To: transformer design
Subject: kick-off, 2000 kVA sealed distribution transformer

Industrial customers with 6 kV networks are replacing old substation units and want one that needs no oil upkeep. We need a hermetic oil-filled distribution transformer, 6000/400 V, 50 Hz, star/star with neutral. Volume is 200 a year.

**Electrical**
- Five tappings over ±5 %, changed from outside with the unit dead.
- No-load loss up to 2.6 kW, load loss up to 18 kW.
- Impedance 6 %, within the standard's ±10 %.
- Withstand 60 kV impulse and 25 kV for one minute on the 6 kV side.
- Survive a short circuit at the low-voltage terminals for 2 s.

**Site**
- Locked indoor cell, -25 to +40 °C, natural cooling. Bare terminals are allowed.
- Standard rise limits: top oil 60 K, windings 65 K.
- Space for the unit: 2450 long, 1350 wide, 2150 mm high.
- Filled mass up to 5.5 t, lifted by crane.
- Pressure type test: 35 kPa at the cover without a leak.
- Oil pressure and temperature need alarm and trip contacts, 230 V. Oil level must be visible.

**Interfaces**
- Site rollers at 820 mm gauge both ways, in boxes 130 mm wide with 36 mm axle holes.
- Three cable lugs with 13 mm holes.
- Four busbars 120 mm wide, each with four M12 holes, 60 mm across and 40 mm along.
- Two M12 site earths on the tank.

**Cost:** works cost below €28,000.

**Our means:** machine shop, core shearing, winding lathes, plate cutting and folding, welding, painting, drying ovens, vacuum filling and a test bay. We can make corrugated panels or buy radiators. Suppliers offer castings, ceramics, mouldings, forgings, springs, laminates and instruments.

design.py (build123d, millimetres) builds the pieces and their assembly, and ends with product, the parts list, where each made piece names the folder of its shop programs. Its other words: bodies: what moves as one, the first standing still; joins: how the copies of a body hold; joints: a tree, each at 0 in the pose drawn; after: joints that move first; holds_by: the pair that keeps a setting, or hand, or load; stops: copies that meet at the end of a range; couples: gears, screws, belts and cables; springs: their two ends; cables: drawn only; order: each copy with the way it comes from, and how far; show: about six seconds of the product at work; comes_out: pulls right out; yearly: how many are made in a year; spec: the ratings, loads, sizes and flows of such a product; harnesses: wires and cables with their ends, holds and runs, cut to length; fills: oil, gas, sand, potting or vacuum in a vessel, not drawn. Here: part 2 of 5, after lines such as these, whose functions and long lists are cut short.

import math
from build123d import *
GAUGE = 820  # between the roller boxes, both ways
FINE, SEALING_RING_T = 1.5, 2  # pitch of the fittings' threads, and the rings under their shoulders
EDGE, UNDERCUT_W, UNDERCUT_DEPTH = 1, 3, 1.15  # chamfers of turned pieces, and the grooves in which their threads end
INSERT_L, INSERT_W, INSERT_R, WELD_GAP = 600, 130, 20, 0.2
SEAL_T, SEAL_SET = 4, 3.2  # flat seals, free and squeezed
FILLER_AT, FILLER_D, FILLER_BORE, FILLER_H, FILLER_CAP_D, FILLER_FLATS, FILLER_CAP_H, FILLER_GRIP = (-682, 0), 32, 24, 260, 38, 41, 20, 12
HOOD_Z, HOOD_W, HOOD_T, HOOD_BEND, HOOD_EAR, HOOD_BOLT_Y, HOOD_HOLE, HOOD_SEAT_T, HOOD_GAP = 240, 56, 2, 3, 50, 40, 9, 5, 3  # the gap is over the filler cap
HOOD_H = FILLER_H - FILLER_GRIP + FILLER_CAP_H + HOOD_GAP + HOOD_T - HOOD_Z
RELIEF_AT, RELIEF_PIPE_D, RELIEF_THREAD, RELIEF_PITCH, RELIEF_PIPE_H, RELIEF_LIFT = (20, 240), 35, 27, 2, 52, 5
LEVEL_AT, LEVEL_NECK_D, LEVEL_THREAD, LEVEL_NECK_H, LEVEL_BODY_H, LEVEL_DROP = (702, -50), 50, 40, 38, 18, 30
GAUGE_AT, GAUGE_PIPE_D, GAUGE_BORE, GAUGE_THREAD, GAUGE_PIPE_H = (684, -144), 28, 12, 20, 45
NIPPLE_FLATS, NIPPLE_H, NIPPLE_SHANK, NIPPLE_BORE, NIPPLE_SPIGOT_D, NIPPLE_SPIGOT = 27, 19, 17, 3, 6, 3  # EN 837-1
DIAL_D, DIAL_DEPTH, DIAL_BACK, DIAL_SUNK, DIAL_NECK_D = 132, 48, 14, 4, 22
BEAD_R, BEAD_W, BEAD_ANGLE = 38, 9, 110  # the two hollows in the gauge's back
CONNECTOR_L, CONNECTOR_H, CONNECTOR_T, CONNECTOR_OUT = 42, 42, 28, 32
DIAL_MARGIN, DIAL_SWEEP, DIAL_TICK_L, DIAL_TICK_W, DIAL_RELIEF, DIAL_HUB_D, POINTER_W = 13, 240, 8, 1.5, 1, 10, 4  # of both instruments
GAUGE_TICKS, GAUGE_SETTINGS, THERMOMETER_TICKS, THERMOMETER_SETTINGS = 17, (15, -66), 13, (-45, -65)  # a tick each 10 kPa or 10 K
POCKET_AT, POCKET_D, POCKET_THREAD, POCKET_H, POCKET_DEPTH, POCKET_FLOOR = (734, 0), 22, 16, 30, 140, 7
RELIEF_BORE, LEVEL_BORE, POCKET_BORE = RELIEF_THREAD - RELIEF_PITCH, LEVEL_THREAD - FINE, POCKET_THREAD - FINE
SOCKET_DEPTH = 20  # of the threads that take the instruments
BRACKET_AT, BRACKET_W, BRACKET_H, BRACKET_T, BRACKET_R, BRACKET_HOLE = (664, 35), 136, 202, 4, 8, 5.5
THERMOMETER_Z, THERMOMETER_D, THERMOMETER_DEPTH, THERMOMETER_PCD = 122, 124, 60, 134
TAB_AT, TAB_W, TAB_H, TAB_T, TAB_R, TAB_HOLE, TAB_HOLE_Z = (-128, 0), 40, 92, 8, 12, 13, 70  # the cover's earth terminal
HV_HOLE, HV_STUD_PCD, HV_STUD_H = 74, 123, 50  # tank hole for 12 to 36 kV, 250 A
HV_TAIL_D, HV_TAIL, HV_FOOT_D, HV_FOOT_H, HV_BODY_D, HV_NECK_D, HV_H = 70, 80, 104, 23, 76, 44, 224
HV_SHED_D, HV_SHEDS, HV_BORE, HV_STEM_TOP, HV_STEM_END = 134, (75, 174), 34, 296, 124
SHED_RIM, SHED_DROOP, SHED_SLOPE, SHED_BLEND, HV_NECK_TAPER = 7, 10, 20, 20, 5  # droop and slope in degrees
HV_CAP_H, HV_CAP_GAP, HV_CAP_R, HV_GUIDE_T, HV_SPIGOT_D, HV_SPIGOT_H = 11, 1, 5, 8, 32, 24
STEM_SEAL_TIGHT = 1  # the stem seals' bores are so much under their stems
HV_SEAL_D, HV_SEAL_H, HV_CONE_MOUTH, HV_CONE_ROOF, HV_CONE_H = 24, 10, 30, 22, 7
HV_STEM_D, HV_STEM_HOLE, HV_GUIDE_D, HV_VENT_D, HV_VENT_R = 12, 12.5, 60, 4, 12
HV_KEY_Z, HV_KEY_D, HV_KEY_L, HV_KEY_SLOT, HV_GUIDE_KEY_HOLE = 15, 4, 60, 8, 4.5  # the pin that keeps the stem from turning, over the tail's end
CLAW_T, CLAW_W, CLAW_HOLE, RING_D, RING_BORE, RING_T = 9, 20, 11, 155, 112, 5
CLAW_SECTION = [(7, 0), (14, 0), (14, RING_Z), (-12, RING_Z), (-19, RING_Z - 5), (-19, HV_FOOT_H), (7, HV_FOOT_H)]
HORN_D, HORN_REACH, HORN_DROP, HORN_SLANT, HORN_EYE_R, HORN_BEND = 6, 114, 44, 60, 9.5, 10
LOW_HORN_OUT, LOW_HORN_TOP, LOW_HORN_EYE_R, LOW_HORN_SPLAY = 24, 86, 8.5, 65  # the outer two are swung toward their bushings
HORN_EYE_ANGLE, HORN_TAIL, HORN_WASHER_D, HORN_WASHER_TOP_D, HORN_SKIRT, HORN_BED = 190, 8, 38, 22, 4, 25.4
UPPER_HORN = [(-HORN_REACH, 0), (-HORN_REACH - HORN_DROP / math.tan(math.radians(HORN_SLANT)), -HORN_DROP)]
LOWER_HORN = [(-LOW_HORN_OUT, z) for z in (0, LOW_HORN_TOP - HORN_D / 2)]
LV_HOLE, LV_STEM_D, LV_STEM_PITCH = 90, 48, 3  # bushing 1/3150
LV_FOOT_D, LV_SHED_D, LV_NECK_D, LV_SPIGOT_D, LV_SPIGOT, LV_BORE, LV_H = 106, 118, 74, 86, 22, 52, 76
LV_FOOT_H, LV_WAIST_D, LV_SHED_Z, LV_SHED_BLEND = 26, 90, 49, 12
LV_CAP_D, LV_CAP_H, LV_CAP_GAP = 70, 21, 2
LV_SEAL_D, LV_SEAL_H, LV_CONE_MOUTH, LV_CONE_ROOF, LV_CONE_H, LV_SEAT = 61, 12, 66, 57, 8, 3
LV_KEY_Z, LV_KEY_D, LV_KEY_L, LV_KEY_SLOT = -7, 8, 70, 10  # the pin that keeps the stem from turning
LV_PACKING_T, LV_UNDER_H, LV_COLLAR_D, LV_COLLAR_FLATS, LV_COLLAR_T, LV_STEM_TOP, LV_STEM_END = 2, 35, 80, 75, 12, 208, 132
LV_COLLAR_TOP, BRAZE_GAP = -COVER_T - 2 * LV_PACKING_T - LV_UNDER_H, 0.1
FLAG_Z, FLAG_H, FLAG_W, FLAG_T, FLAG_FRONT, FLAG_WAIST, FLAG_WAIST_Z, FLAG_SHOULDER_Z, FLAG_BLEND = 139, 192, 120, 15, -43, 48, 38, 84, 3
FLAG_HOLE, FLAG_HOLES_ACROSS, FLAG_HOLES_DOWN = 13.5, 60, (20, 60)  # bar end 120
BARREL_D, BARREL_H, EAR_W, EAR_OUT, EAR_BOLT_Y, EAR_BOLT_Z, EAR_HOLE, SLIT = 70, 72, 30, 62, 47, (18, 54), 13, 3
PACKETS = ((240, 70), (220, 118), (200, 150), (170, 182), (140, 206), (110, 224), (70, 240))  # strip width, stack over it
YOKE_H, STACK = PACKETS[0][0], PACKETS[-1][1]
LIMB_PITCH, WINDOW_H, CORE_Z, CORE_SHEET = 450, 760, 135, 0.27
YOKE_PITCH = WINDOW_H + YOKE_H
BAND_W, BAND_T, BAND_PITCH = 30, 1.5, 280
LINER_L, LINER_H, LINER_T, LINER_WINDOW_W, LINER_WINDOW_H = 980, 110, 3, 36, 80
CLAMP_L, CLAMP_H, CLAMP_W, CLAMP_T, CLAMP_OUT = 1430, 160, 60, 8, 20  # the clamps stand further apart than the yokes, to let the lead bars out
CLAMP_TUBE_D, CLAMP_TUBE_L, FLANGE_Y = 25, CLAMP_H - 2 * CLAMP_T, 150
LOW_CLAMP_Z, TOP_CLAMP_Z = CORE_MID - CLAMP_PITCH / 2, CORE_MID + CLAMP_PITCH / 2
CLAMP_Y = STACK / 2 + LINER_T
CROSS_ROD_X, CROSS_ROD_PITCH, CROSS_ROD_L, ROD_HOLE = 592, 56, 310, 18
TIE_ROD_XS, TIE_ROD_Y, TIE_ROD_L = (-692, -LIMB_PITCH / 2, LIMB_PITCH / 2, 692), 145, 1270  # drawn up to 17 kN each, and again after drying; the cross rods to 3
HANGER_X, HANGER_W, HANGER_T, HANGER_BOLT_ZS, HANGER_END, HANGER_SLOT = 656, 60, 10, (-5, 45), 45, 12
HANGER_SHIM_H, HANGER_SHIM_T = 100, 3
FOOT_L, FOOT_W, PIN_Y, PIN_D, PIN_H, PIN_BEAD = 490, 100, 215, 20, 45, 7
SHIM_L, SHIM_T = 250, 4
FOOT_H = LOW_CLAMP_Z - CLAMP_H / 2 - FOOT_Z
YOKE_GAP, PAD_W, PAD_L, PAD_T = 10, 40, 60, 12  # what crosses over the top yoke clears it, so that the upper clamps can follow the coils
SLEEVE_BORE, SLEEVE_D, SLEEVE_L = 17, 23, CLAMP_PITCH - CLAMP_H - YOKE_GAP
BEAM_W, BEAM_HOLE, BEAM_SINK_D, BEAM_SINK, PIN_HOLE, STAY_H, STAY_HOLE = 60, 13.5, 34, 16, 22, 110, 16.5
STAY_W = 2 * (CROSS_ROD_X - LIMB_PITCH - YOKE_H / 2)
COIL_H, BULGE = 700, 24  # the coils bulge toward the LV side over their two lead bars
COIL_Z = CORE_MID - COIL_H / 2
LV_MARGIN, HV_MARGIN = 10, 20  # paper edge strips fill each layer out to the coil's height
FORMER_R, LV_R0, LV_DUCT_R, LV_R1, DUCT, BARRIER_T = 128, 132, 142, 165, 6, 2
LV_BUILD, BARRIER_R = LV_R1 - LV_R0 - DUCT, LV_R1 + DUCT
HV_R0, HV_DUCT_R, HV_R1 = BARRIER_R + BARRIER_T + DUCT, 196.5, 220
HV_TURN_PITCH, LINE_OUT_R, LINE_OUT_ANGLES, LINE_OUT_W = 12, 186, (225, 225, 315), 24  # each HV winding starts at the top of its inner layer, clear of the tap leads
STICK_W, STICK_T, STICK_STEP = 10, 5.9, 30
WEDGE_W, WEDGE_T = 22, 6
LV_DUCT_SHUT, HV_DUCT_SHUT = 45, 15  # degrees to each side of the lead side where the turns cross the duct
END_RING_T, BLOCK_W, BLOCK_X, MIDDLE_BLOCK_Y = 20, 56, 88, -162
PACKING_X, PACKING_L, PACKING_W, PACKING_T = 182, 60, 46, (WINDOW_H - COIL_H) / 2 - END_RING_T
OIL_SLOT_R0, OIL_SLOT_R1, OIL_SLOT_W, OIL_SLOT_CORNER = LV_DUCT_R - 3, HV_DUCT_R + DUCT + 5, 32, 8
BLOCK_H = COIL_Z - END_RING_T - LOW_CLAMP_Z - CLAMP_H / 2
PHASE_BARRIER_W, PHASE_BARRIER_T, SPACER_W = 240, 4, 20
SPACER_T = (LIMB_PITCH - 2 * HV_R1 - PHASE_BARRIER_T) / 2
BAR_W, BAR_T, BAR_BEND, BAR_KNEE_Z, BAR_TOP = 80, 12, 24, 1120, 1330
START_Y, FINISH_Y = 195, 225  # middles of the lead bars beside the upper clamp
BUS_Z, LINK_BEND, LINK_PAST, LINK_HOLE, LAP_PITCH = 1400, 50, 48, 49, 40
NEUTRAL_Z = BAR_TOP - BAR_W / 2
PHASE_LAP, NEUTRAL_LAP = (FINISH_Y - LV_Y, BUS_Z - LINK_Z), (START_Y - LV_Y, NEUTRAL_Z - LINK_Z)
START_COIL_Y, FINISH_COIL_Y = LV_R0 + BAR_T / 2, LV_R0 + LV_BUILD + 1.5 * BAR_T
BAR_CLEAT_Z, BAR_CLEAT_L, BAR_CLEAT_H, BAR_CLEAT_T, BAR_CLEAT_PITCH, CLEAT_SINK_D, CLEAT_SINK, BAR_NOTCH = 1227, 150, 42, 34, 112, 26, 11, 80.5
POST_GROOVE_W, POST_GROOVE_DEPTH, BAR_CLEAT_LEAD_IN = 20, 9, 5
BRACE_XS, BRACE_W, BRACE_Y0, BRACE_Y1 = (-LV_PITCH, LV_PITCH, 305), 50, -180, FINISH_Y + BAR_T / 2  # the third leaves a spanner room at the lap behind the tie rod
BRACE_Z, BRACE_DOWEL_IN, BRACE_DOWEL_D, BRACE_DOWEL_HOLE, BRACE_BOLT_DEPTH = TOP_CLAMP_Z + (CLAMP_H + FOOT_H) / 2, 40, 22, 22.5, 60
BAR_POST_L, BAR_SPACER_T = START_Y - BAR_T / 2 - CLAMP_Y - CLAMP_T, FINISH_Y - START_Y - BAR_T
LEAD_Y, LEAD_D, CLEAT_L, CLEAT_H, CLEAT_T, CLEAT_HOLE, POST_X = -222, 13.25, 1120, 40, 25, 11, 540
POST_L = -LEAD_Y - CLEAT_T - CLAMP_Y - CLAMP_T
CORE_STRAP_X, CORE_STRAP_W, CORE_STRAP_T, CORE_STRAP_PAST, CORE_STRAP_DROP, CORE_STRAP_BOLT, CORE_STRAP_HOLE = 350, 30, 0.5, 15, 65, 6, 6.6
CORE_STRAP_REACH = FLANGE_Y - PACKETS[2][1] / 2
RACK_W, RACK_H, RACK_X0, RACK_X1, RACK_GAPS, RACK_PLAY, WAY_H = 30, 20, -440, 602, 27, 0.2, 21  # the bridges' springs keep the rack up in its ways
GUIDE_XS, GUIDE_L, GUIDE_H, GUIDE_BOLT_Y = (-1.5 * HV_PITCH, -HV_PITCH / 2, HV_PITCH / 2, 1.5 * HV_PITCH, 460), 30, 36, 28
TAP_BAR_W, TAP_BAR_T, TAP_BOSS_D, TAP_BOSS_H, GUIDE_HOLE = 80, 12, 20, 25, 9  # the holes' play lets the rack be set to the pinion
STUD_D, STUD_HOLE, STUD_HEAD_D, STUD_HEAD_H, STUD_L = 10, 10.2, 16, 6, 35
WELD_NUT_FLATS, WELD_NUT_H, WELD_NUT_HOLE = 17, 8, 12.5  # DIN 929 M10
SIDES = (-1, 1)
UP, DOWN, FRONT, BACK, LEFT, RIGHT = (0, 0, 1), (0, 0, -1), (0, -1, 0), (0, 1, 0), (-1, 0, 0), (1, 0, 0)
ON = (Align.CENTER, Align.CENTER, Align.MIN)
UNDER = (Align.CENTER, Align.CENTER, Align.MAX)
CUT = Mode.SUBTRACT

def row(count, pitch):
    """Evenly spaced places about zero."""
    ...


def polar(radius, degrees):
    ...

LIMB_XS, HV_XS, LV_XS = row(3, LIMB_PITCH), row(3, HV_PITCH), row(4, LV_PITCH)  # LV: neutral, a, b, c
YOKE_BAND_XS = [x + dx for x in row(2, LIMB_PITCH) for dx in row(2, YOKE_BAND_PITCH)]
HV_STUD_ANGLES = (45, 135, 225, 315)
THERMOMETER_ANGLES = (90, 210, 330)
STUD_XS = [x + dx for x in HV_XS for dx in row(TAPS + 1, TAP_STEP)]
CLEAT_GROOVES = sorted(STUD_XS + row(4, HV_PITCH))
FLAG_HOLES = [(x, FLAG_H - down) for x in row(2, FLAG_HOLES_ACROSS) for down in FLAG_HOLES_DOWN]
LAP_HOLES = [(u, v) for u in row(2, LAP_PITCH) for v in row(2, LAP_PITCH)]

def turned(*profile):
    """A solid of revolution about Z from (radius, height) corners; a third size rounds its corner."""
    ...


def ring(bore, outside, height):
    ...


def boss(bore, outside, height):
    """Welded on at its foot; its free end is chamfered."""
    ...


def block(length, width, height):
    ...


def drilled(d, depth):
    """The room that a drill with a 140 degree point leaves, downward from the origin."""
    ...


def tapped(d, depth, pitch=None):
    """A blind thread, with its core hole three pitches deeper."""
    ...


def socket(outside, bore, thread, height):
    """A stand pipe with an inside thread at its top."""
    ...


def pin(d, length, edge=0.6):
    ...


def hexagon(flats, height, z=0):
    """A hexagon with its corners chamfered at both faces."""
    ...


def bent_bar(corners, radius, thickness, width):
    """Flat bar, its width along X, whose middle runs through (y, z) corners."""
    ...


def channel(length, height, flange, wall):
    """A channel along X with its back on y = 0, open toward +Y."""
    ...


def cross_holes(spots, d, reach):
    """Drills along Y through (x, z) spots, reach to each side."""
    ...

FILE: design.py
def make_hanger_shim():
    """Picked to the gap that the core's stack leaves between hanger and clamp"""
    with BuildPart() as part:
        with Locations((0, 0, sum(HANGER_BOLT_ZS) / 2)):
            Box(HANGER_W, HANGER_SHIM_T, HANGER_SHIM_H)
        add(cross_holes([(0, z) for z in HANGER_BOLT_ZS], ROD_HOLE, HANGER_SHIM_T), mode=CUT)
    return part.part


def make_earth_tab():
    with BuildPart() as part:
        Box(TAB_W, TAB_T, TAB_H, align=ON)
        fillet(part.edges().filter_by(Axis.Y).group_by(Axis.Z)[-1], TAB_R)
        add(cross_holes([(0, TAB_HOLE_Z)], TAB_HOLE, TAB_T), mode=CUT)
    return part.part


def make_filler_pipe():
    return boss(FILLER_BORE, FILLER_D, FILLER_H)


def make_filler_cap():
    with BuildPart() as part:
        Cylinder(FILLER_CAP_D / 2, FILLER_CAP_H / 2, align=ON)
        add(hexagon(FILLER_FLATS, FILLER_CAP_H / 2, FILLER_CAP_H / 2))
        Cylinder(FILLER_D / 2, FILLER_GRIP + SEAL_SET, align=ON, mode=CUT)
    return part.part


def make_filler_seal():
    return ring(0, FILLER_D, SEAL_T)


def make_hood_seat():
    """Welded round the filler pipe; the hood's bolts are welded to it by their heads, so that they can't be turned"""
    with BuildPart() as part:
        Box(HOOD_W, 2 * HOOD_EAR, HOOD_SEAT_T, align=ON)
        Hole(FILLER_D / 2 + WELD_GAP)
        with GridLocations(0, 2 * HOOD_BOLT_Y, 1, 2):
            Hole(HOOD_HOLE / 2)
    return part.part


def make_filler_hood():
    """Folded from sheet, its corners welded: it keeps spanners off the filler cap while the oil is hot"""
    wall = (HOOD_W - HOOD_T) / 2
    half = [(HOOD_EAR, HOOD_T / 2), (wall, HOOD_T / 2), (wall, HOOD_H - HOOD_T / 2)]
    with BuildPart() as part:
        add(bent_bar([(-y, z) for y, z in half] + half[::-1], HOOD_BEND, HOOD_T, HOOD_W))
        with Locations(*[(s * wall, 0) for s in SIDES]):
            Box(HOOD_T, HOOD_W - 1.5 * HOOD_T, HOOD_H - 0.75 * HOOD_T, align=ON)
        with GridLocations(0, 2 * HOOD_BOLT_Y, 1, 2):
            Hole(HOOD_HOLE / 2)
    return part.part


def make_relief_pipe():
    return socket(RELIEF_PIPE_D, RELIEF_BORE, RELIEF_THREAD, RELIEF_PIPE_H)


def make_relief_valve():
    with BuildPart() as part:
        add(turned((0, -14), (RELIEF_THREAD / 2, -14), (RELIEF_THREAD / 2, 0), (14, 0), (14, 25), (18, 25), (18, 29), (14, 29), (14, 60), (0, 60)))
        add(hexagon(36, 12))
        Hole(9)
    return part.part


def make_relief_cap():
    """The sprung hood that is the valve's poppet; it vents through its skirt."""
    lip = 25 - RELIEF_LIFT
    with BuildPart() as part:
        add(turned((14.2, lip - 3), (22, lip - 3), (22, 65), (19, 68), (0, 68), (0, 60), (18.2, 60), (18.2, lip), (14.2, lip)))
        with Locations((0, 0, 42)):
            Cylinder(7, 50, rotation=(0, 90, 0), mode=CUT)
    return part.part


def make_relief_switch():
    """The valve's trip contact, on a collar round its neck: the feeler lies under the cap's skirt, and is let go as the cap lifts."""
    with BuildPart() as part:
        with Locations((0, 0, 12)):
            add(ring(28.2, 35, 3))
        with Locations((0, 20.5, 12)):
            Box(10, 10, 3, align=ON)
        with Locations((0, 19, 12)):
            Cylinder(1.5, 5, align=ON)
        with Locations((0, 34, 12)):
            Box(30, 20, 30, align=ON)
        with Locations((15, 34, 27)):  # cable outlet
            Cylinder(5, 16, rotation=(0, 90, 0))
    return part.part


def make_level_neck():
    return socket(LEVEL_NECK_D, LEVEL_BORE, LEVEL_THREAD, LEVEL_NECK_H)


def make_level_body():
    r, web = LEVEL_THREAD / 2, 16 - LEVEL_DROP
    with BuildPart() as part:
        add(turned((3.1, web - 4), (r, web - 4), (r, 0), (27, 0), (27, 7), (24, 8), (24, 11), (26, 12), (26, LEVEL_BODY_H), (16, LEVEL_BODY_H), (16, web), (3.1, web)))
        with PolarLocations(10, 2):
            Hole(2)
    return part.part


def make_level_dome():
    with BuildPart() as part:
        Cylinder(19, 29, align=ON)
        fillet(part.edges().sort_by(Axis.Z)[-1], 4)
        Cylinder(16, 26, align=ON, mode=CUT)
    return part.part


def make_level_float():
    """Marker, rod and float."""
    return turned((0, -135), (12, -135), (17, -130), (17, -70), (12, -65), (3, -65), (3, 16), (15, 16), (15, 42), (13, 44), (0, 44))


def make_gauge_pipe():
    with BuildPart() as part:
        add(boss(GAUGE_BORE, GAUGE_PIPE_D, GAUGE_PIPE_H))
        with Locations((0, 0, GAUGE_PIPE_H)):
            add(tapped(GAUGE_THREAD, SOCKET_DEPTH, FINE), mode=CUT)
    return part.part


def make_gauge_nipple():
    """The gauge's own connection, by which it is screwed in."""
    with BuildPart() as part:
        add(hexagon(NIPPLE_FLATS, NIPPLE_H))
        Cylinder(GAUGE_THREAD / 2, NIPPLE_SHANK, align=UNDER)
        Cylinder(NIPPLE_SPIGOT_D / 2, NIPPLE_SHANK + NIPPLE_SPIGOT, align=UNDER)
        Hole(NIPPLE_BORE / 2)
    return part.part


def dial(radius, ticks, settings):
    """What stands on a dial at z = 0: the scale, the pointer, and a hand for each contact, set at these angles from the pointer."""
    with BuildPart() as part:
        with BuildSketch():
            with PolarLocations(radius - DIAL_TICK_L / 2, ticks, 90 - DIAL_SWEEP / 2, DIAL_SWEEP, endpoint=True):
                Rectangle(DIAL_TICK_L, DIAL_TICK_W)
            for angle in settings:
                Rectangle(DIAL_TICK_W, radius - 2 * DIAL_TICK_L, rotation=angle, align=(Align.CENTER, Align.MIN))
        extrude(amount=DIAL_RELIEF)
        with BuildSketch():
            Polygon((-POINTER_W / 2, -DIAL_HUB_D), (POINTER_W / 2, -DIAL_HUB_D), (0, radius - DIAL_TICK_L - DIAL_TICK_W), align=None)
        extrude(amount=2 * DIAL_RELIEF)
        Cylinder(DIAL_HUB_D / 2, 3 * DIAL_RELIEF, align=ON)
    return part.part


def make_pressure_gauge():
    """Contact pressure-vacuum gauge: its neck stands on the origin, its connector is at -X, its back faces -Y."""
    r, deep = DIAL_D / 2, DIAL_DEPTH
    back = Plane((0, -DIAL_BACK, r + 3), x_dir=LEFT, z_dir=BACK)
    case = turned((0, DIAL_SUNK), (r - 9, DIAL_SUNK), (r - 7, 0), (r, 0, 3), (r, 18), (r - 3, 20), (r - 3, 30), (r - 1, 32), (r - 1, deep, 4),
                  (r - 8, deep), (r - 10, deep - DIAL_SUNK), (0, deep - DIAL_SUNK))
    face, bead = dial(r - DIAL_MARGIN, GAUGE_TICKS, GAUGE_SETTINGS), CenterArc((0, 0), BEAD_R, -BEAD_ANGLE / 2, BEAD_ANGLE)
    with BuildPart() as part:
        with Locations(back):
            add(case)
        with Locations(back.offset(deep - DIAL_SUNK)):
            add(face)
        with BuildSketch(back.offset(DIAL_SUNK)):
            with PolarLocations(0, 2):
                SlotArc(bead, BEAD_W)
        extrude(amount=DIAL_SUNK, mode=CUT)
        with BuildSketch(back.offset(DIAL_SUNK)):  # heads of the movement's screws
            with Locations((0, 0), *[(x, -BEAD_R) for x in row(2, 2 * BEAD_W)]):
                Circle(3)
        extrude(amount=-DIAL_SUNK / 2)
        with BuildSketch(back.offset(DIAL_BACK)):
            with Locations((r + CONNECTOR_OUT, 0)):
                RectangleRounded(CONNECTOR_L, CONNECTOR_H, 4, align=(Align.MAX, Align.CENTER))
        extrude(amount=CONNECTOR_T)
        Cylinder(DIAL_NECK_D / 2, 8, align=ON)
    return part.part


def make_thermometer_pocket():
    length = POCKET_DEPTH + POCKET_H
    with BuildPart() as part:
        with Locations((0, 0, -POCKET_DEPTH)):
            add(socket(POCKET_D, 0, POCKET_THREAD, length))
        with Locations((0, 0, POCKET_H)):
            add(drilled(POCKET_BORE, length - POCKET_FLOOR), mode=CUT)
    return part.part


def make_bulb_gland():
    with BuildPart() as part:
        add(turned((0, -12), (8, -12), (8, 20), (6, 22), (0, 22)))
        add(hexagon(27, 10))
        Hole(4)
    return part.part


def make_thermometer_bulb():
    tip = POCKET_FLOOR + 6 - POCKET_DEPTH - POCKET_H
    return turned((0, tip), (6, tip), (6, -12), (4, -12), (4, 22), (5, 22), (5, 42), (3, 46), (3, 54), (0, 54))


def make_thermometer_bracket():
    with BuildPart() as part:
        Box(BRACKET_W, BRACKET_T, BRACKET_H, align=(Align.CENTER, Align.MIN, Align.MIN))
        fillet(part.edges().filter_by(Axis.Y).group_by(Axis.Z)[-1], BRACKET_R)
        spots = [polar(THERMOMETER_PCD / 2, a) for a in THERMOMETER_ANGLES]
        add(cross_holes([(x, THERMOMETER_Z + z) for x, z in spots], BRACKET_HOLE, BRACKET_T), mode=CUT)
    return part.part


def make_thermometer():
    """Contact dial thermometer: its back on z = 0, with three tapped ears."""
    r, deep = THERMOMETER_D / 2, THERMOMETER_DEPTH
    face = dial(r - DIAL_MARGIN, THERMOMETER_TICKS, THERMOMETER_SETTINGS)
    with BuildPart() as part:
        add(turned((0, 0), (r - 4, 0), (r - 4, deep - 22), (r, deep - 20), (r, deep - 2), (r - 2, deep), (r - 8, deep), (r - 10, deep - DIAL_SUNK), (0, deep - DIAL_SUNK)))
        with BuildSketch():
            with PolarLocations(THERMOMETER_PCD / 2 - 8, 3, THERMOMETER_ANGLES[0]):
                SlotCenterToCenter(16, 14)
            with PolarLocations(THERMOMETER_PCD / 2, 3, THERMOMETER_ANGLES[0]):
                Circle(2.5, mode=CUT)
        extrude(amount=8)
        with Locations((0, 0, deep - DIAL_SUNK)):
            add(face)
        with BuildSketch(Plane.XZ.offset(r - 16)):  # capillary outlet and contact socket
            with Locations((0, 20)):
                Circle(5)
            with Locations((-26, 20)):
                Circle(9)
        extrude(amount=26)
    return part.part


# ---------------------------------------------------------------- HV bushings
def shed(z, rim, under, over, blend=SHED_BLEND):
    """The corners of a drooping shed whose rim hangs at z, from the trunk's radius under it to that over it."""
    droop, rise = (rim - under) * math.tan(math.radians(SHED_DROOP)), (rim - over) * math.tan(math.radians(SHED_SLOPE))
    return [(under, z + droop, 5), (rim, z, 3), (rim, z + SHED_RIM, 4), (over, z + SHED_RIM + rise, blend)]


def make_hv_porcelain():
    """The slot for the key pin is open downward, so that a broken porcelain lifts off its stem from outside."""
    tail, foot, body, rim, neck, bore = (d / 2 for d in (HV_TAIL_D, HV_FOOT_D, HV_BODY_D, HV_SHED_D, HV_NECK_D, HV_BORE))
    throat, (low, high) = HV_STEM_D / 2 + 1, HV_SHEDS
    with BuildPart() as part:
        add(turned((bore, -HV_TAIL), (tail, -HV_TAIL, 3), (tail, SEAL_SET), (foot, SEAL_SET), (foot, HV_FOOT_H, 3), (body, HV_FOOT_H, 3),
                   *shed(low, rim, body, body), *shed(high, rim, body, neck + HV_NECK_TAPER), (neck, HV_H), (throat, HV_H), (throat, high + 20), (bore, high)))
        with BuildSketch(Plane.XZ):
            with Locations((0, -HV_TAIL)):
                SlotCenterToCenter(2 * HV_KEY_Z, HV_KEY_SLOT, rotation=90)
        extrude(amount=HV_TAIL_D, both=True, mode=CUT)
    return part.part


def make_hv_gasket():
    return ring(HV_TAIL_D + 0.5, HV_FOOT_D, SEAL_T)


def make_clamp_ring():
    """It passes over the porcelain's foot, so its stud holes are open inward."""
    with BuildPart() as part:
        with BuildSketch():
            Circle(RING_D / 2)
            Circle(RING_BORE / 2, mode=CUT)
            with PolarLocations(HV_STUD_PCD / 2 - 5, 4, HV_STUD_ANGLES[0]):
                SlotCenterToCenter(10, CLAW_HOLE, mode=CUT)
        extrude(amount=RING_T)
    return part.part


def make_clamp_claw():
    """Its nose bears on the porcelain's foot and its heel on the cover; the stud is at the origin."""
    with BuildPart() as part:
        with BuildSketch(Plane.XZ):
            Polygon(*CLAW_SECTION, align=None)
        extrude(amount=CLAW_W / 2, both=True)
        Hole(CLAW_HOLE / 2)
    return part.part


def make_hv_stem():
    with BuildPart() as part:
        with Locations((0, 0, -HV_STEM_END)):
            add(pin(HV_STEM_D, HV_STEM_END + HV_STEM_TOP, EDGE))
        add(cross_holes([(0, HV_KEY_Z - HV_TAIL)], HV_KEY_D, HV_STEM_D), mode=CUT)
    return part.part


def make_hv_stem_guide():
    """Centres the stem in the porcelain's tail, backs its key pin, and lets oil in"""
    with BuildPart() as part:
        Cylinder(HV_GUIDE_D / 2, HV_GUIDE_T, align=UNDER)
        Cylinder(HV_SPIGOT_D / 2, HV_SPIGOT_H, align=ON)
        Hole(HV_STEM_HOLE / 2)
        with PolarLocations(HV_VENT_R, 4, HV_STUD_ANGLES[0]):
            Hole(HV_VENT_D / 2)
        add(cross_holes([(0, HV_KEY_Z)], HV_GUIDE_KEY_HOLE, HV_SPIGOT_D), mode=CUT)
    return part.part


def make_hv_seal():
    """Drawn free; squeezed, it fills the cap's cone while the cap still stands off the porcelain"""
    return ring(HV_STEM_D - STEM_SEAL_TIGHT, HV_SEAL_D, HV_SEAL_H)


def make_hv_cap():
    """Its cone wedges the seal onto the stem and down onto the porcelain."""
    r, bore = HV_NECK_D / 2 - 1, HV_STEM_HOLE / 2
    return turned((HV_CONE_MOUTH / 2, 0), (r, 0), (r, HV_CAP_H, HV_CAP_R), (bore, HV_CAP_H), (bore, HV_CONE_H), (HV_CONE_ROOF / 2, HV_CONE_H))


def make_horn_washer():
    """Its skirt shuts the upper horn's eye in, and is open toward -Y."""
    r, bore = HORN_WASHER_D / 2, HV_STEM_HOLE / 2
    with BuildPart() as part:
        add(turned((bore, -HORN_SKIRT), (r, -HORN_SKIRT), (r, 2), (HORN_WASHER_TOP_D / 2, HORN_D), (bore, HORN_D)))
        with BuildSketch():
            with Locations((0, -r / 2)):
                SlotCenterToCenter(r, HORN_BED, rotation=90)
        extrude(amount=-HORN_SKIRT, mode=CUT)
    return part.part


def horn(eye, corners):
    """Rod with an open eye round the origin; it leaves the eye toward -Y and runs through (y, z) corners."""
    with BuildPart() as part:
        with BuildLine() as path:
            PolarLine(polar(eye, HORN_EYE_ANGLE), HORN_TAIL, HORN_EYE_ANGLE + 90)
            CenterArc((0, 0), eye, 0, HORN_EYE_ANGLE)
            FilletPolyline((eye, 0, 0), *[(eye, y, z) for y, z in corners], radius=HORN_BEND)
        wire = path.wire()
        with BuildSketch(Plane(wire @ 0, z_dir=wire % 0)):
            Circle(HORN_D / 2)
        sweep(path=wire)
    return part.part


def make_upper_horn():
    return horn(HORN_EYE_R, UPPER_HORN)


def make_lower_horn():
    return horn(LOW_HORN_EYE_R, LOWER_HORN)


# ---------------------------------------------------------------- LV bushings
def make_lv_porcelain():
    """The seal's conical seat centres the stem; the slot in the spigot takes the key pin"""
    spigot, foot, waist, rim, neck, bore = (d / 2 for d in (LV_SPIGOT_D, LV_FOOT_D, LV_WAIST_D, LV_SHED_D, LV_NECK_D, LV_BORE))
    with BuildPart() as part:
        add(turned((bore, -LV_SPIGOT), (spigot, -LV_SPIGOT, 2), (spigot, SEAL_SET), (foot, SEAL_SET), (foot, LV_FOOT_H, 15), (waist, LV_SHED_Z - 8, 10),
                   *shed(LV_SHED_Z, rim, waist, neck, LV_SHED_BLEND), (neck, LV_H, 2), (bore + LV_SEAT, LV_H), (bore, LV_H - LV_SEAT)))
        with BuildSketch(Plane.XZ):
            with Locations((0, -LV_SPIGOT)):
                SlotCenterToCenter(2 * (LV_SPIGOT + LV_KEY_Z + 2), LV_KEY_SLOT, rotation=90)
        extrude(amount=LV_SPIGOT_D, both=True, mode=CUT)
    return part.part


def make_lv_lower_porcelain():
    r, socket = LV_FOOT_D / 2 + 2, LV_SPIGOT_D / 2 + 1.5
    return turned((LV_BORE / 2, 0), (r - 10, 0), (r, 10), (r, LV_UNDER_H - 1), (r - 1, LV_UNDER_H), (socket, LV_UNDER_H), (socket, 20), (LV_BORE / 2, 20))


def make_lv_gasket():
    return ring(LV_SPIGOT_D + 1, LV_FOOT_D, SEAL_T)


def make_lv_cover_packing():
    return ring(LV_SPIGOT_D + 1, LV_FOOT_D + 2, LV_PACKING_T)


def make_lv_collar_packing():
    return ring(LV_STEM_D + 0.5, LV_COLLAR_FLATS, LV_PACKING_T)


def make_lv_stem():
    with BuildPart() as part:
        with Locations((0, 0, -LV_STEM_END)):
            add(pin(LV_STEM_D, LV_STEM_END + LV_STEM_TOP, 2))
        add(cross_holes([(0, LV_KEY_Z)], LV_KEY_D, LV_STEM_D), mode=CUT)
    return part.part


def make_lv_collar():
    """Brazed on the stem: it bears under the lower porcelain and takes the link; a spanner holds its flats against the stem nuts"""
    with BuildPart() as part:
        add(ring(LV_STEM_D + BRAZE_GAP, LV_COLLAR_D, LV_COLLAR_T))
        Box(LV_COLLAR_FLATS, 2 * LV_COLLAR_D, LV_COLLAR_T, align=ON, mode=Mode.INTERSECT)
    return part.part


def make_lv_seal():
    """Drawn free; squeezed, it fills both cones while the cap still stands off the porcelain"""
    return ring(LV_STEM_D - STEM_SEAL_TIGHT, LV_SEAL_D, LV_SEAL_H)


def make_lv_cap():
    """Its cone and the porcelain's wedge the seal onto the stem."""
    r, bore = LV_CAP_D / 2, LV_STEM_D / 2 + 0.25
    return turned((LV_CONE_MOUTH / 2, 0), (r, 0), (r, LV_CAP_H - 4), (r - 3, LV_CAP_H), (bore, LV_CAP_H), (bore, LV_CONE_H), (LV_CONE_ROOF / 2, LV_CONE_H))


def flag_palm(past=0):
    """The palm's outline; a pattern's runs on past both ends."""
    half = [(FLAG_WAIST / 2, -past), (FLAG_WAIST / 2, FLAG_WAIST_Z), (FLAG_W / 2, FLAG_SHOULDER_Z), (FLAG_W / 2, FLAG_H + min(past, 0.5))]
    with BuildSketch() as palm:
        Polygon(*half, *[(-x, z) for x, z in reversed(half)], align=None)
        fillet(palm.vertices().group_by(Axis.Y)[1], 20)
        fillet(palm.vertices().filter_by_position(Axis.Y, FLAG_SHOULDER_Z - 1, FLAG_H + 1), 5)
    return palm.sketch


def flag_barrel(past=0):
    """The plan of barrel, neck and ears; a pattern's ears run on a little."""
    neck = -FLAG_FRONT - FLAG_T / 2
    with BuildSketch() as plan:
        Circle(BARREL_D / 2)
        Rectangle(FLAG_WAIST, neck, align=(Align.CENTER, Align.MAX))
        Rectangle(EAR_W, EAR_OUT + past, align=(Align.CENTER, Align.MIN))
        fillet([v for v in plan.vertices() if v.Y > 1 - neck and abs(v.Y) > 1], FLAG_BLEND)
    return plan.sketch


def flag_root():
    """The section of the blend between the palm's back and the barrel's top."""
    with BuildSketch() as root:
        with Locations((FLAG_FRONT + FLAG_T + FLAG_BLEND, BARREL_H + FLAG_BLEND)):
            Rectangle(FLAG_BLEND + 2, FLAG_BLEND + 2, align=Align.MAX)
            Circle(FLAG_BLEND, mode=CUT)
    return root.sketch


def make_lv_flag():
    """A palm on a slit barrel that is screwed onto the stem and clamped by two bolts."""
    with BuildPart() as part:
        extrude(Plane.XZ.offset(-FLAG_FRONT) * flag_palm(), amount=FLAG_T, dir=BACK)
        extrude(flag_barrel(), amount=BARREL_H)
        extrude(Plane.YZ * flag_root(), amount=FLAG_WAIST / 2, both=True)
        Cylinder(LV_STEM_D / 2, BARREL_H, align=ON, mode=CUT)
        Box(SLIT, EAR_OUT, BARREL_H, align=(Align.CENTER, Align.MIN, Align.MIN), mode=CUT)
        with Locations(*[(0, EAR_BOLT_Y, z) for z in EAR_BOLT_Z]):
            Cylinder(EAR_HOLE / 2, EAR_W, rotation=(0, 90, 0), mode=CUT)
        add(cross_holes(FLAG_HOLES, FLAG_HOLE, -FLAG_FRONT), mode=CUT)
    return part.part


# ---------------------------------------------------------------- core and clamps
def core_part(outline):
    """Seven packets of strip, stacked along Y; outline gives a packet's corners from half its width."""
    with BuildPart() as part:
        for width, stack in PACKETS:
            with BuildSketch(Plane.XZ):
                Polygon(*outline(width / 2), align=None)
            extrude(amount=stack / 2, both=True)
    return part.part


def make_yoke():
    """As the lower yoke lies: mitred ends, and a vee for the centre limb; the step laps are drawn as plain mitres"""
    x = LIMB_PITCH
    return core_part(lambda h: [(-x - h, -h), (x + h, -h), (x - h, h), (h, h), (0, 0), (-h, h), (h - x, h)])


def make_top_yoke():
    """It lies like the lower one; two of its packets part round the core strap."""
    with BuildPart() as part:
        add(make_yoke())
        with Locations((CORE_STRAP_X, -PACKETS[2][1] / 2 - CORE_STRAP_T / 2, -PACKETS[2][0] / 2)):
            Box(CORE_STRAP_W + 2, CORE_STRAP_T, CORE_STRAP_DROP + 1, align=ON, mode=CUT)
    return part.part


def make_outer_limb():
    z = YOKE_PITCH / 2
    return core_part(lambda h: [(h, -z - h), (h, z + h), (-h, z - h), (-h, h - z)])


def make_centre_limb():
    z = YOKE_PITCH / 2
    return core_part(lambda h: [(0, -z), (h, h - z), (h, z - h), (0, z), (-h, z - h), (-h, h - z)])


def make_limb_band():
    """Resin-bonded glass tape, drawn tight over the packets' corners."""
    quarter = [(width / 2, stack / 2) for width, stack in PACKETS]
    half = quarter + [(-x, y) for x, y in reversed(quarter)]
    corners = half + [(-x, -y) for x, y in half]
    with BuildPart() as part:
        with BuildSketch():
            Polygon(*corners, align=None)
            offset(amount=BAND_T, kind=Kind.INTERSECTION)
            Polygon(*corners, align=None, mode=CUT)
        extrude(amount=BAND_W / 2, both=True)
    return part.part


def make_yoke_band():
    """Presses a yoke's sheets beside each joint, where the clamps, drawn up at their ends, don't."""
    return make_limb_band()


def make_clamp_liner():
    """Its windows clear the yoke bands."""
    with BuildPart() as part:
        Box(LINER_L, LINER_H, LINER_T, align=ON)
        with Locations(*[(x, 0) for x in YOKE_BAND_XS]):
            Box(LINER_WINDOW_W, LINER_WINDOW_H, LINER_T, align=ON, mode=CUT)
    return part.part


CROSS_RODS = [(x, z) for x in row(2, 2 * CROSS_ROD_X) for z in row(2, CROSS_ROD_PITCH)]
CROSS_ROD_HOLES = [(x, z - CLAMP_OUT) for x, z in CROSS_RODS]
HANGER_HOLES = [(s * HANGER_X, z) for s in SIDES for z in HANGER_BOLT_ZS]
LEAD_CLEAT_HOLES = [(s * POST_X, 0) for s in SIDES]
BAR_CLEAT_HOLES = [(x + dx, BAR_CLEAT_Z - TOP_CLAMP_Z) for x in LIMB_XS for dx in row(2, BAR_CLEAT_PITCH)]


def yoke_clamp(hanger_holes=(), nut_holes=(), brace_xs=(), strap_xs=()):
    """As an upper clamp lies: the tie rods go through both flanges. The core strap's hole is tapped."""
    with BuildPart() as part:
        add(channel(CLAMP_L, CLAMP_H, CLAMP_W, CLAMP_T))
        for spots, d in (([*CROSS_ROD_HOLES, *hanger_holes], ROD_HOLE), (nut_holes, WELD_NUT_HOLE)):
            if spots:
                add(cross_holes(spots, d, CLAMP_T), mode=CUT)
        with Locations(*[(x, TIE_ROD_Y - CLAMP_Y) for x in TIE_ROD_XS]):
            Hole(ROD_HOLE / 2)
        for xs, d in (([*row(2, GAUGE), *brace_xs], BEAM_HOLE), (strap_xs, CORE_STRAP_BOLT)):
            for x in xs:
                with Locations((x, FLANGE_Y - CLAMP_Y, CLAMP_H / 2)):
                    Cylinder(d / 2, CLAMP_T, align=UNDER, mode=CUT)
    return part.part


def make_lower_clamp():
    return yoke_clamp()


def make_upper_hv_clamp():
    return yoke_clamp(HANGER_HOLES, LEAD_CLEAT_HOLES, [-x for x in BRACE_XS])


def make_upper_lv_clamp():
    return yoke_clamp(HANGER_HOLES, BAR_CLEAT_HOLES, BRACE_XS, [CORE_STRAP_X])


def make_clamp_tube():
    """Welded in between a clamp's flanges round a tie rod, so that the rod doesn't fold them."""
    return ring(ROD_HOLE, CLAMP_TUBE_D, CLAMP_TUBE_L)


def beam_steps(gap):
    """Width and depth of the notches for the packets that stand beyond the clamps, or within a gap of them."""
    steps = [(stack + 4 + 4 * gap, (width - CLAMP_H) / 2 - CLAMP_OUT + gap) for width, stack in PACKETS]
    return [(across, depth) for across, depth in steps if depth > 0]


def cross_beam(width, y0, y1, gap=0):
    """Crosses a yoke with its stepped notch, and is bolted to both clamps."""
    with BuildPart() as part:
        with Locations((0, (y0 + y1) / 2)):
            Box(width, y1 - y0, FOOT_H, align=ON)
        with Locations((0, 0, FOOT_H)):
            for across, depth in beam_steps(gap):
                Box(width, across, depth, align=UNDER, mode=CUT)
        with GridLocations(0, 2 * FLANGE_Y, 1, 2):
            Hole(BEAM_HOLE / 2)
            Cylinder(BEAM_SINK_D / 2, BEAM_SINK, align=ON, mode=CUT)
    return part.part


def make_core_foot():
    """The lower cross beam; it drops over two pins in the pan, clear of their weld beads."""
    with BuildPart() as part:
        add(cross_beam(FOOT_W, *row(2, FOOT_L)))
        with GridLocations(0, 2 * PIN_Y, 1, 2):
            Hole(PIN_HOLE / 2)
            Cylinder(BEAM_SINK_D / 2, PIN_BEAD, align=ON, mode=CUT)
    return part.part


def make_foot_shim():
    """Goes on last, after drying; its thickness is picked so that both feet bear on the welded floor."""
    return block(FOOT_W, SHIM_L, SHIM_T)


def make_yoke_beam():
    return cross_beam(BEAM_W, *row(2, 2 * (CLAMP_Y + CLAMP_W + 5)), YOKE_GAP)


def make_yoke_pad():
    """Under a yoke beam: it holds the top yoke down, and gives as the tie rods take up the coils' shrinkage."""
    return block(PAD_W, PAD_L, PAD_T)


def make_yoke_stay():
    """Sleeves two cross rods and backs the outer limb; it stops short of the clamps, so that they squeeze the core."""
    with BuildPart() as part:
        Box(STAY_W, 2 * CLAMP_Y - 1, STAY_H)
        add(cross_holes([(0, z) for z in row(2, CROSS_ROD_PITCH)], STAY_HOLE, STACK), mode=CUT)
    return part.part


def make_tie_rod_sleeve():
    """A paper tube between an earthed tie rod and the HV windings; it ends short of the upper clamp, which sinks as the coils dry."""
    return ring(SLEEVE_BORE, SLEEVE_D, SLEEVE_L)


def make_core_strap():
    """The core's one earth: from the clamp's bolt, 50 deep in between two packets of the top yoke, where band and clamps squeeze it."""
    y, z = CORE_STRAP_T / 2 - CORE_STRAP_REACH, CORE_STRAP_T / 2
    with BuildPart() as part:
        add(bent_bar([(CORE_STRAP_PAST, z), (y, z), (y, -CORE_STRAP_DROP)], 1.5 * CORE_STRAP_T, CORE_STRAP_T, CORE_STRAP_W))
        Hole(CORE_STRAP_HOLE / 2)
    return part.part

# ---------------------------------------------------------------- coils
def coil_outline(radius):
    with BuildSketch() as outline:
        with Locations((0, BULGE / 2)):
            SlotCenterToCenter(BULGE, 2 * radius, rotation=90)
    return outline.sketch


def coil_band(inner, outer):
    with BuildSketch() as band:
        add(coil_outline(outer))
        add(coil_outline(inner), mode=CUT)
    return band.sketch


def lead_sector(y, half_angle):
    """The wedge toward +Y, from a point on the Y axis."""
    x, rise = polar(2 * HV_R1, 90 - half_angle)
    with BuildSketch() as sector:
        Polygon((0, y), (x, y + rise), (-x, y + rise), align=None)
    return sector.sketch


def round_coil(radius, degrees, bulge=BULGE):
    """The place on a coil's outline at an angle, with X pointing outward."""
    side = round(math.sin(math.radians(degrees)), 6)
    return Pos(0, bulge if side > 0 else 0 if side < 0 else bulge / 2) * Rot(0, 0, degrees) * Pos(radius, 0)


def stick_angles(shut):
    return range(90 + shut + STICK_STEP // 2, 450 - shut, STICK_STEP)


OIL_SLOTS = [round_coil((OIL_SLOT_R0 + OIL_SLOT_R1) / 2, a + STICK_STEP / 2) for a in stick_angles(HV_DUCT_SHUT)[:-1]]


def make_coil_former():
    return ring(2 * FORMER_R, 2 * LV_R0, COIL_H + 2 * END_RING_T)


def make_limb_wedge():
    """Driven in between a limb's bands and the former: it centres the coil, and backs it when a fault squeezes it inward."""
    return block(WEDGE_T, WEDGE_W, COIL_H + 2 * END_RING_T)


def lv_layers(height):
    """The LV coil's section, with one duct and the beds of its two lead bars."""
    with BuildSketch() as duct:
        Circle(LV_DUCT_R + DUCT)
        Circle(LV_DUCT_R, mode=CUT)
        add(lead_sector(0, LV_DUCT_SHUT), mode=CUT)
    with BuildPart() as part:
        with BuildSketch():
            add(coil_outline(LV_R1))
            Circle(LV_R0, mode=CUT)
            add(duct.sketch, mode=CUT)
            Rectangle(BAR_W, LV_R0 + BAR_T, align=(Align.CENTER, Align.MIN), mode=CUT)
            with Locations((0, LV_R0 + BAR_T + LV_BUILD)):
                Rectangle(2 * LV_R1, BULGE, align=(Align.CENTER, Align.MIN), mode=CUT)
        extrude(amount=height)
    return part.part


def make_lv_winding():
    """14 turns of 680 x 1.8 copper foil: five inside the duct, where only one face is cooled, and nine outside it."""
    return lv_layers(COIL_H - 2 * LV_MARGIN)


def make_lv_edge_strip():
    return lv_layers(LV_MARGIN)


def make_main_barrier():
    with BuildPart() as part:
        extrude(coil_band(BARRIER_R, BARRIER_R + BARRIER_T), amount=COIL_H)
    return part.part


def hv_layers(height):
    """The HV coil's section, with one duct."""
    with BuildSketch() as duct:
        add(coil_band(HV_DUCT_R, HV_DUCT_R + DUCT))
        add(lead_sector(BULGE, HV_DUCT_SHUT), mode=CUT)
    with BuildPart() as part:
        with BuildSketch():
            add(coil_band(HV_R0, HV_R1))
            add(duct.sketch, mode=CUT)
        extrude(amount=height)
    return part.part


def make_hv_winding():
    """220 turns of four enamelled strips in four layers. The outer layer ends at the star point; it is broken at half height,
    and tapped at the break and five and ten turns to each side of it."""
    return hv_layers(COIL_H - 2 * HV_MARGIN)


def make_hv_edge_strip():
    return hv_layers(HV_MARGIN)


def make_hv_top_strip():
    """The upper edge strips; those of the inner layers leave a gap for the line lead."""
    with BuildPart() as part:
        add(hv_layers(HV_MARGIN))
        with Locations(round_coil((HV_R0 + HV_DUCT_R) / 2, LINE_OUT_ANGLES[0])):
            Box(HV_DUCT_R - HV_R0 + DUCT, LINE_OUT_W, HV_MARGIN, align=ON, mode=CUT)
    return part.part


def make_duct_stick():
    return block(STICK_T, STICK_W, COIL_H)


def make_end_ring():
    """Presses both windings; slots let the oil through, and it is open at the lead bars."""
    with BuildPart() as part:
        with BuildSketch():
            add(coil_outline(HV_R1))
            Circle(LV_R0 + 0.5, mode=CUT)
            Rectangle(BAR_W + 10, 2 * HV_R1, align=(Align.CENTER, Align.MIN), mode=CUT)
            with Locations(*OIL_SLOTS):
                RectangleRounded(OIL_SLOT_R1 - OIL_SLOT_R0, OIL_SLOT_W, OIL_SLOT_CORNER, mode=CUT)
        extrude(amount=END_RING_T)
    return part.part


def make_end_block():
    return block(BLOCK_W, BLOCK_W, BLOCK_H)


def make_end_packing():
    """Backs an end ring against a yoke or an end bridge; the upper ones are picked to their gaps and driven in once the coils are pressed."""
    return block(PACKING_L, PACKING_W, PACKING_T)


def make_end_bridge():
    """From clamp to clamp beyond a yoke's end: it backs an outer coil there."""
    return block(PACKING_L, 2 * (CLAMP_Y + CLAMP_W), BLOCK_H - PACKING_T)


def make_phase_barrier():
    return block(PHASE_BARRIER_T, PHASE_BARRIER_W, WINDOW_H)


def make_phase_spacer():
    return block(SPACER_T, SPACER_W, COIL_H)


# ---------------------------------------------------------------- LV bars and HV cleats
def lead_bar_corners(y_coil, y_top):
    """A lead bar runs the coil's whole height, then steps out under the upper clamp at 45 degrees."""
    knee = BAR_KNEE_Z - COIL_Z
    return [(y_coil, 0), (y_coil, knee), (y_top, knee + y_top - y_coil), (y_top, BAR_TOP - COIL_Z)]


def make_start_bar():
    return bent_bar(lead_bar_corners(START_COIL_Y, START_Y), BAR_BEND, BAR_T, BAR_W)


def make_finish_bar():
    return bent_bar(lead_bar_corners(FINISH_COIL_Y, FINISH_Y), BAR_BEND, BAR_T, BAR_W)


def bar_block(thickness):
    """Post, spacer and cleat squeeze a coil's two lead bars against the clamp, for the fault current drives them apart."""
    with BuildPart() as part:
        Box(BAR_CLEAT_L, BAR_CLEAT_H, thickness, align=ON)
        with GridLocations(BAR_CLEAT_PITCH, 0, 2, 1):
            Hole(CLEAT_HOLE / 2)
    return part.part


def make_bar_post():
    """Grooved, so that it slides in behind the start bar over the clamp's weld nuts."""
    with BuildPart() as part:
        add(bar_block(BAR_POST_L))
        Box(BAR_CLEAT_L, POST_GROOVE_W, POST_GROOVE_DEPTH, align=ON, mode=CUT)
    return part.part


def make_bar_spacer():
    return bar_block(BAR_SPACER_T)


def make_bar_cleat():
    """Bevelled, so that it can't catch on the tank's rim."""
    with BuildPart() as part:
        add(bar_block(BAR_CLEAT_T))
        chamfer(part.edges().filter_by(Axis.X).group_by(Axis.Z)[-1], BAR_CLEAT_LEAD_IN)
        Box(BAR_NOTCH, BAR_CLEAT_H, BAR_T, align=ON, mode=CUT)
        with Locations(*[(x, 0, BAR_CLEAT_T) for x in row(2, BAR_CLEAT_PITCH)]):
            Cylinder(CLEAT_SINK_D / 2, CLEAT_SINK, align=UNDER, mode=CUT)
    return part.part


def make_bar_brace():
    """Lies across both upper clamps; a phase bar is bolted to its end, so that no fault force reaches the bushing."""
    with BuildPart() as part:
        add(cross_beam(BRACE_W, BRACE_Y0, BRACE_Y1, YOKE_GAP))
        with Locations(toward(BACK, 0, BRACE_Y1, FOOT_H / 2)):
            Hole(BEAM_HOLE / 2, BRACE_BOLT_DEPTH)
        with Locations(toward(RIGHT, 0, BRACE_Y1 - BRACE_DOWEL_IN, FOOT_H / 2)):
            Cylinder(BRACE_DOWEL_HOLE / 2, BRACE_W, mode=CUT)
    return part.part


def make_brace_dowel():
    """The cross nut in a brace's end, tapped M12."""
    with BuildPart() as part:
        Cylinder(BRACE_DOWEL_D / 2, BRACE_W - 10)
        add(cross_holes([(0, 0)], 12, BRACE_DOWEL_D), mode=CUT)
    return part.part


def make_neutral_bar():
    with BuildPart() as part:
        Box(2 * LIMB_PITCH + BAR_W, BAR_T, BAR_W)
        add(cross_holes([(LV_XS[0] + u, v) for u, v in LAP_HOLES], FLAG_HOLE, BAR_T), mode=CUT)
    return part.part


def phase_bar_holes(phase):
    """Those of the lap, and that of the brace."""
    holes = [(LV_XS[phase + 1] + u, BUS_Z + v) for u, v in LAP_HOLES] + [(BRACE_XS[phase], BRACE_Z)]
    return [(x - LIMB_XS[phase], z - NEUTRAL_Z) for x, z in holes]


def phase_bar(phase):
    """From a finish bar, at the origin, up and across to its brace and to the link under its bushing."""
    run, brace, rise, h = LV_XS[phase + 1] - LIMB_XS[phase], BRACE_XS[phase] - LIMB_XS[phase], BUS_Z - NEUTRAL_Z, BAR_W / 2
    s = math.copysign(h, run)
    knee = math.copysign(min(abs(run), rise), run)
    left, right = min(knee - h, run - h, brace - h / 2), max(knee + h, run + h, brace + h / 2)
    with BuildPart() as part:
        with BuildSketch(Plane.XZ) as outline:
            Polygon((-s, -h), (s, -h), (knee + s, rise - h), (knee - s, rise + h), (-s, h), align=None)
            with Locations(((left + right) / 2, rise)):
                Rectangle(right - left, BAR_W)
            fillet(outline.vertices(), 5)
        extrude(amount=BAR_T / 2, both=True)
        add(cross_holes(phase_bar_holes(phase), FLAG_HOLE, BAR_T), mode=CUT)
    return part.part


def make_phase_bar_a():
    return phase_bar(0)


def make_phase_bar_b():
    return phase_bar(1)


def make_phase_bar_c():
    return phase_bar(2)


def link_corners(y, z):
    return [(-LINK_PAST, 0), (y, 0), (y, z - BAR_W / 2)]


def link(y, z):
    """A flexible pack of sixty foils, welded solid only at its ends: from the stem, which passes through the origin, to a bolted lap at y, z."""
    with BuildPart() as part:
        add(bent_bar(link_corners(y, z), LINK_BEND, BAR_T, BAR_W))
        Cylinder(LINK_HOLE / 2, BAR_T, mode=CUT)
        add(cross_holes([(u, z + v) for u, v in LAP_HOLES], FLAG_HOLE, y + BAR_T), mode=CUT)
    return part.part


def make_phase_link():
    return link(*PHASE_LAP)


def make_neutral_link():
    return link(*NEUTRAL_LAP)


def make_lead_cleat():
    """One of two like halves that grip the 21 HV leads; its grooved face is y = 0."""
    with BuildPart() as part:
        Box(CLEAT_L, CLEAT_T, CLEAT_H, align=(Align.CENTER, Align.MIN, Align.CENTER))
        with Locations(*[(x, 0) for x in CLEAT_GROOVES]):
            Hole(LEAD_D / 2)
        with Locations(*[toward(BACK, x, CLEAT_T, z) for x, z in LEAD_CLEAT_HOLES]):
            CounterBoreHole(CLEAT_HOLE / 2, CLEAT_SINK_D / 2, CLEAT_SINK)
    return part.part


def make_cleat_post():
    with BuildPart() as part:
        Box(CLEAT_H, CLEAT_H, POST_L, align=ON)
        Hole(CLEAT_HOLE / 2)
    return part.part


# ---------------------------------------------------------------- tap changer
GUIDE_BOLTS = [(x, s * GUIDE_BOLT_Y) for x in GUIDE_XS for s in SIDES]


def make_tap_boss():
    return boss(8, TAP_BOSS_D, TAP_BOSS_H)


def tap_bar(studs=()):
    with BuildPart() as part:
        with BuildSketch():
            with Locations(((GUIDE_XS[0] + GUIDE_XS[-1]) / 2, 0)):
                Rectangle(GUIDE_XS[-1] - GUIDE_XS[0] + GUIDE_L, TAP_BAR_W)
            with Locations(*GUIDE_BOLTS):
                Circle(GUIDE_HOLE / 2, mode=CUT)
            for x in studs:
                with Locations((x, 0)):
                    Circle(STUD_HOLE / 2, mode=CUT)
        extrude(amount=TAP_BAR_T)
    return part.part


def make_tap_top_bar():
    return tap_bar()


def make_tap_contact_bar():
    return tap_bar(STUD_XS)


def make_tap_guide():
    with BuildPart() as part:
        Box(GUIDE_L, TAP_BAR_W, GUIDE_H, align=UNDER)
        Box(GUIDE_L, RACK_W + 2 * RACK_PLAY, WAY_H, align=UNDER, mode=CUT)
        with GridLocations(0, 2 * GUIDE_BOLT_Y, 1, 2):
            Hole(GUIDE_HOLE / 2)
    return part.part


def make_tap_stud():
    r, shank = STUD_HEAD_D / 2, STUD_D / 2
    return turned((0, -STUD_L), (shank - EDGE, -STUD_L), (shank, EDGE - STUD_L), (shank, 0), (r, 0), (r, STUD_HEAD_H - 1), (r - 1.5, STUD_HEAD_H), (0, STUD_HEAD_H))
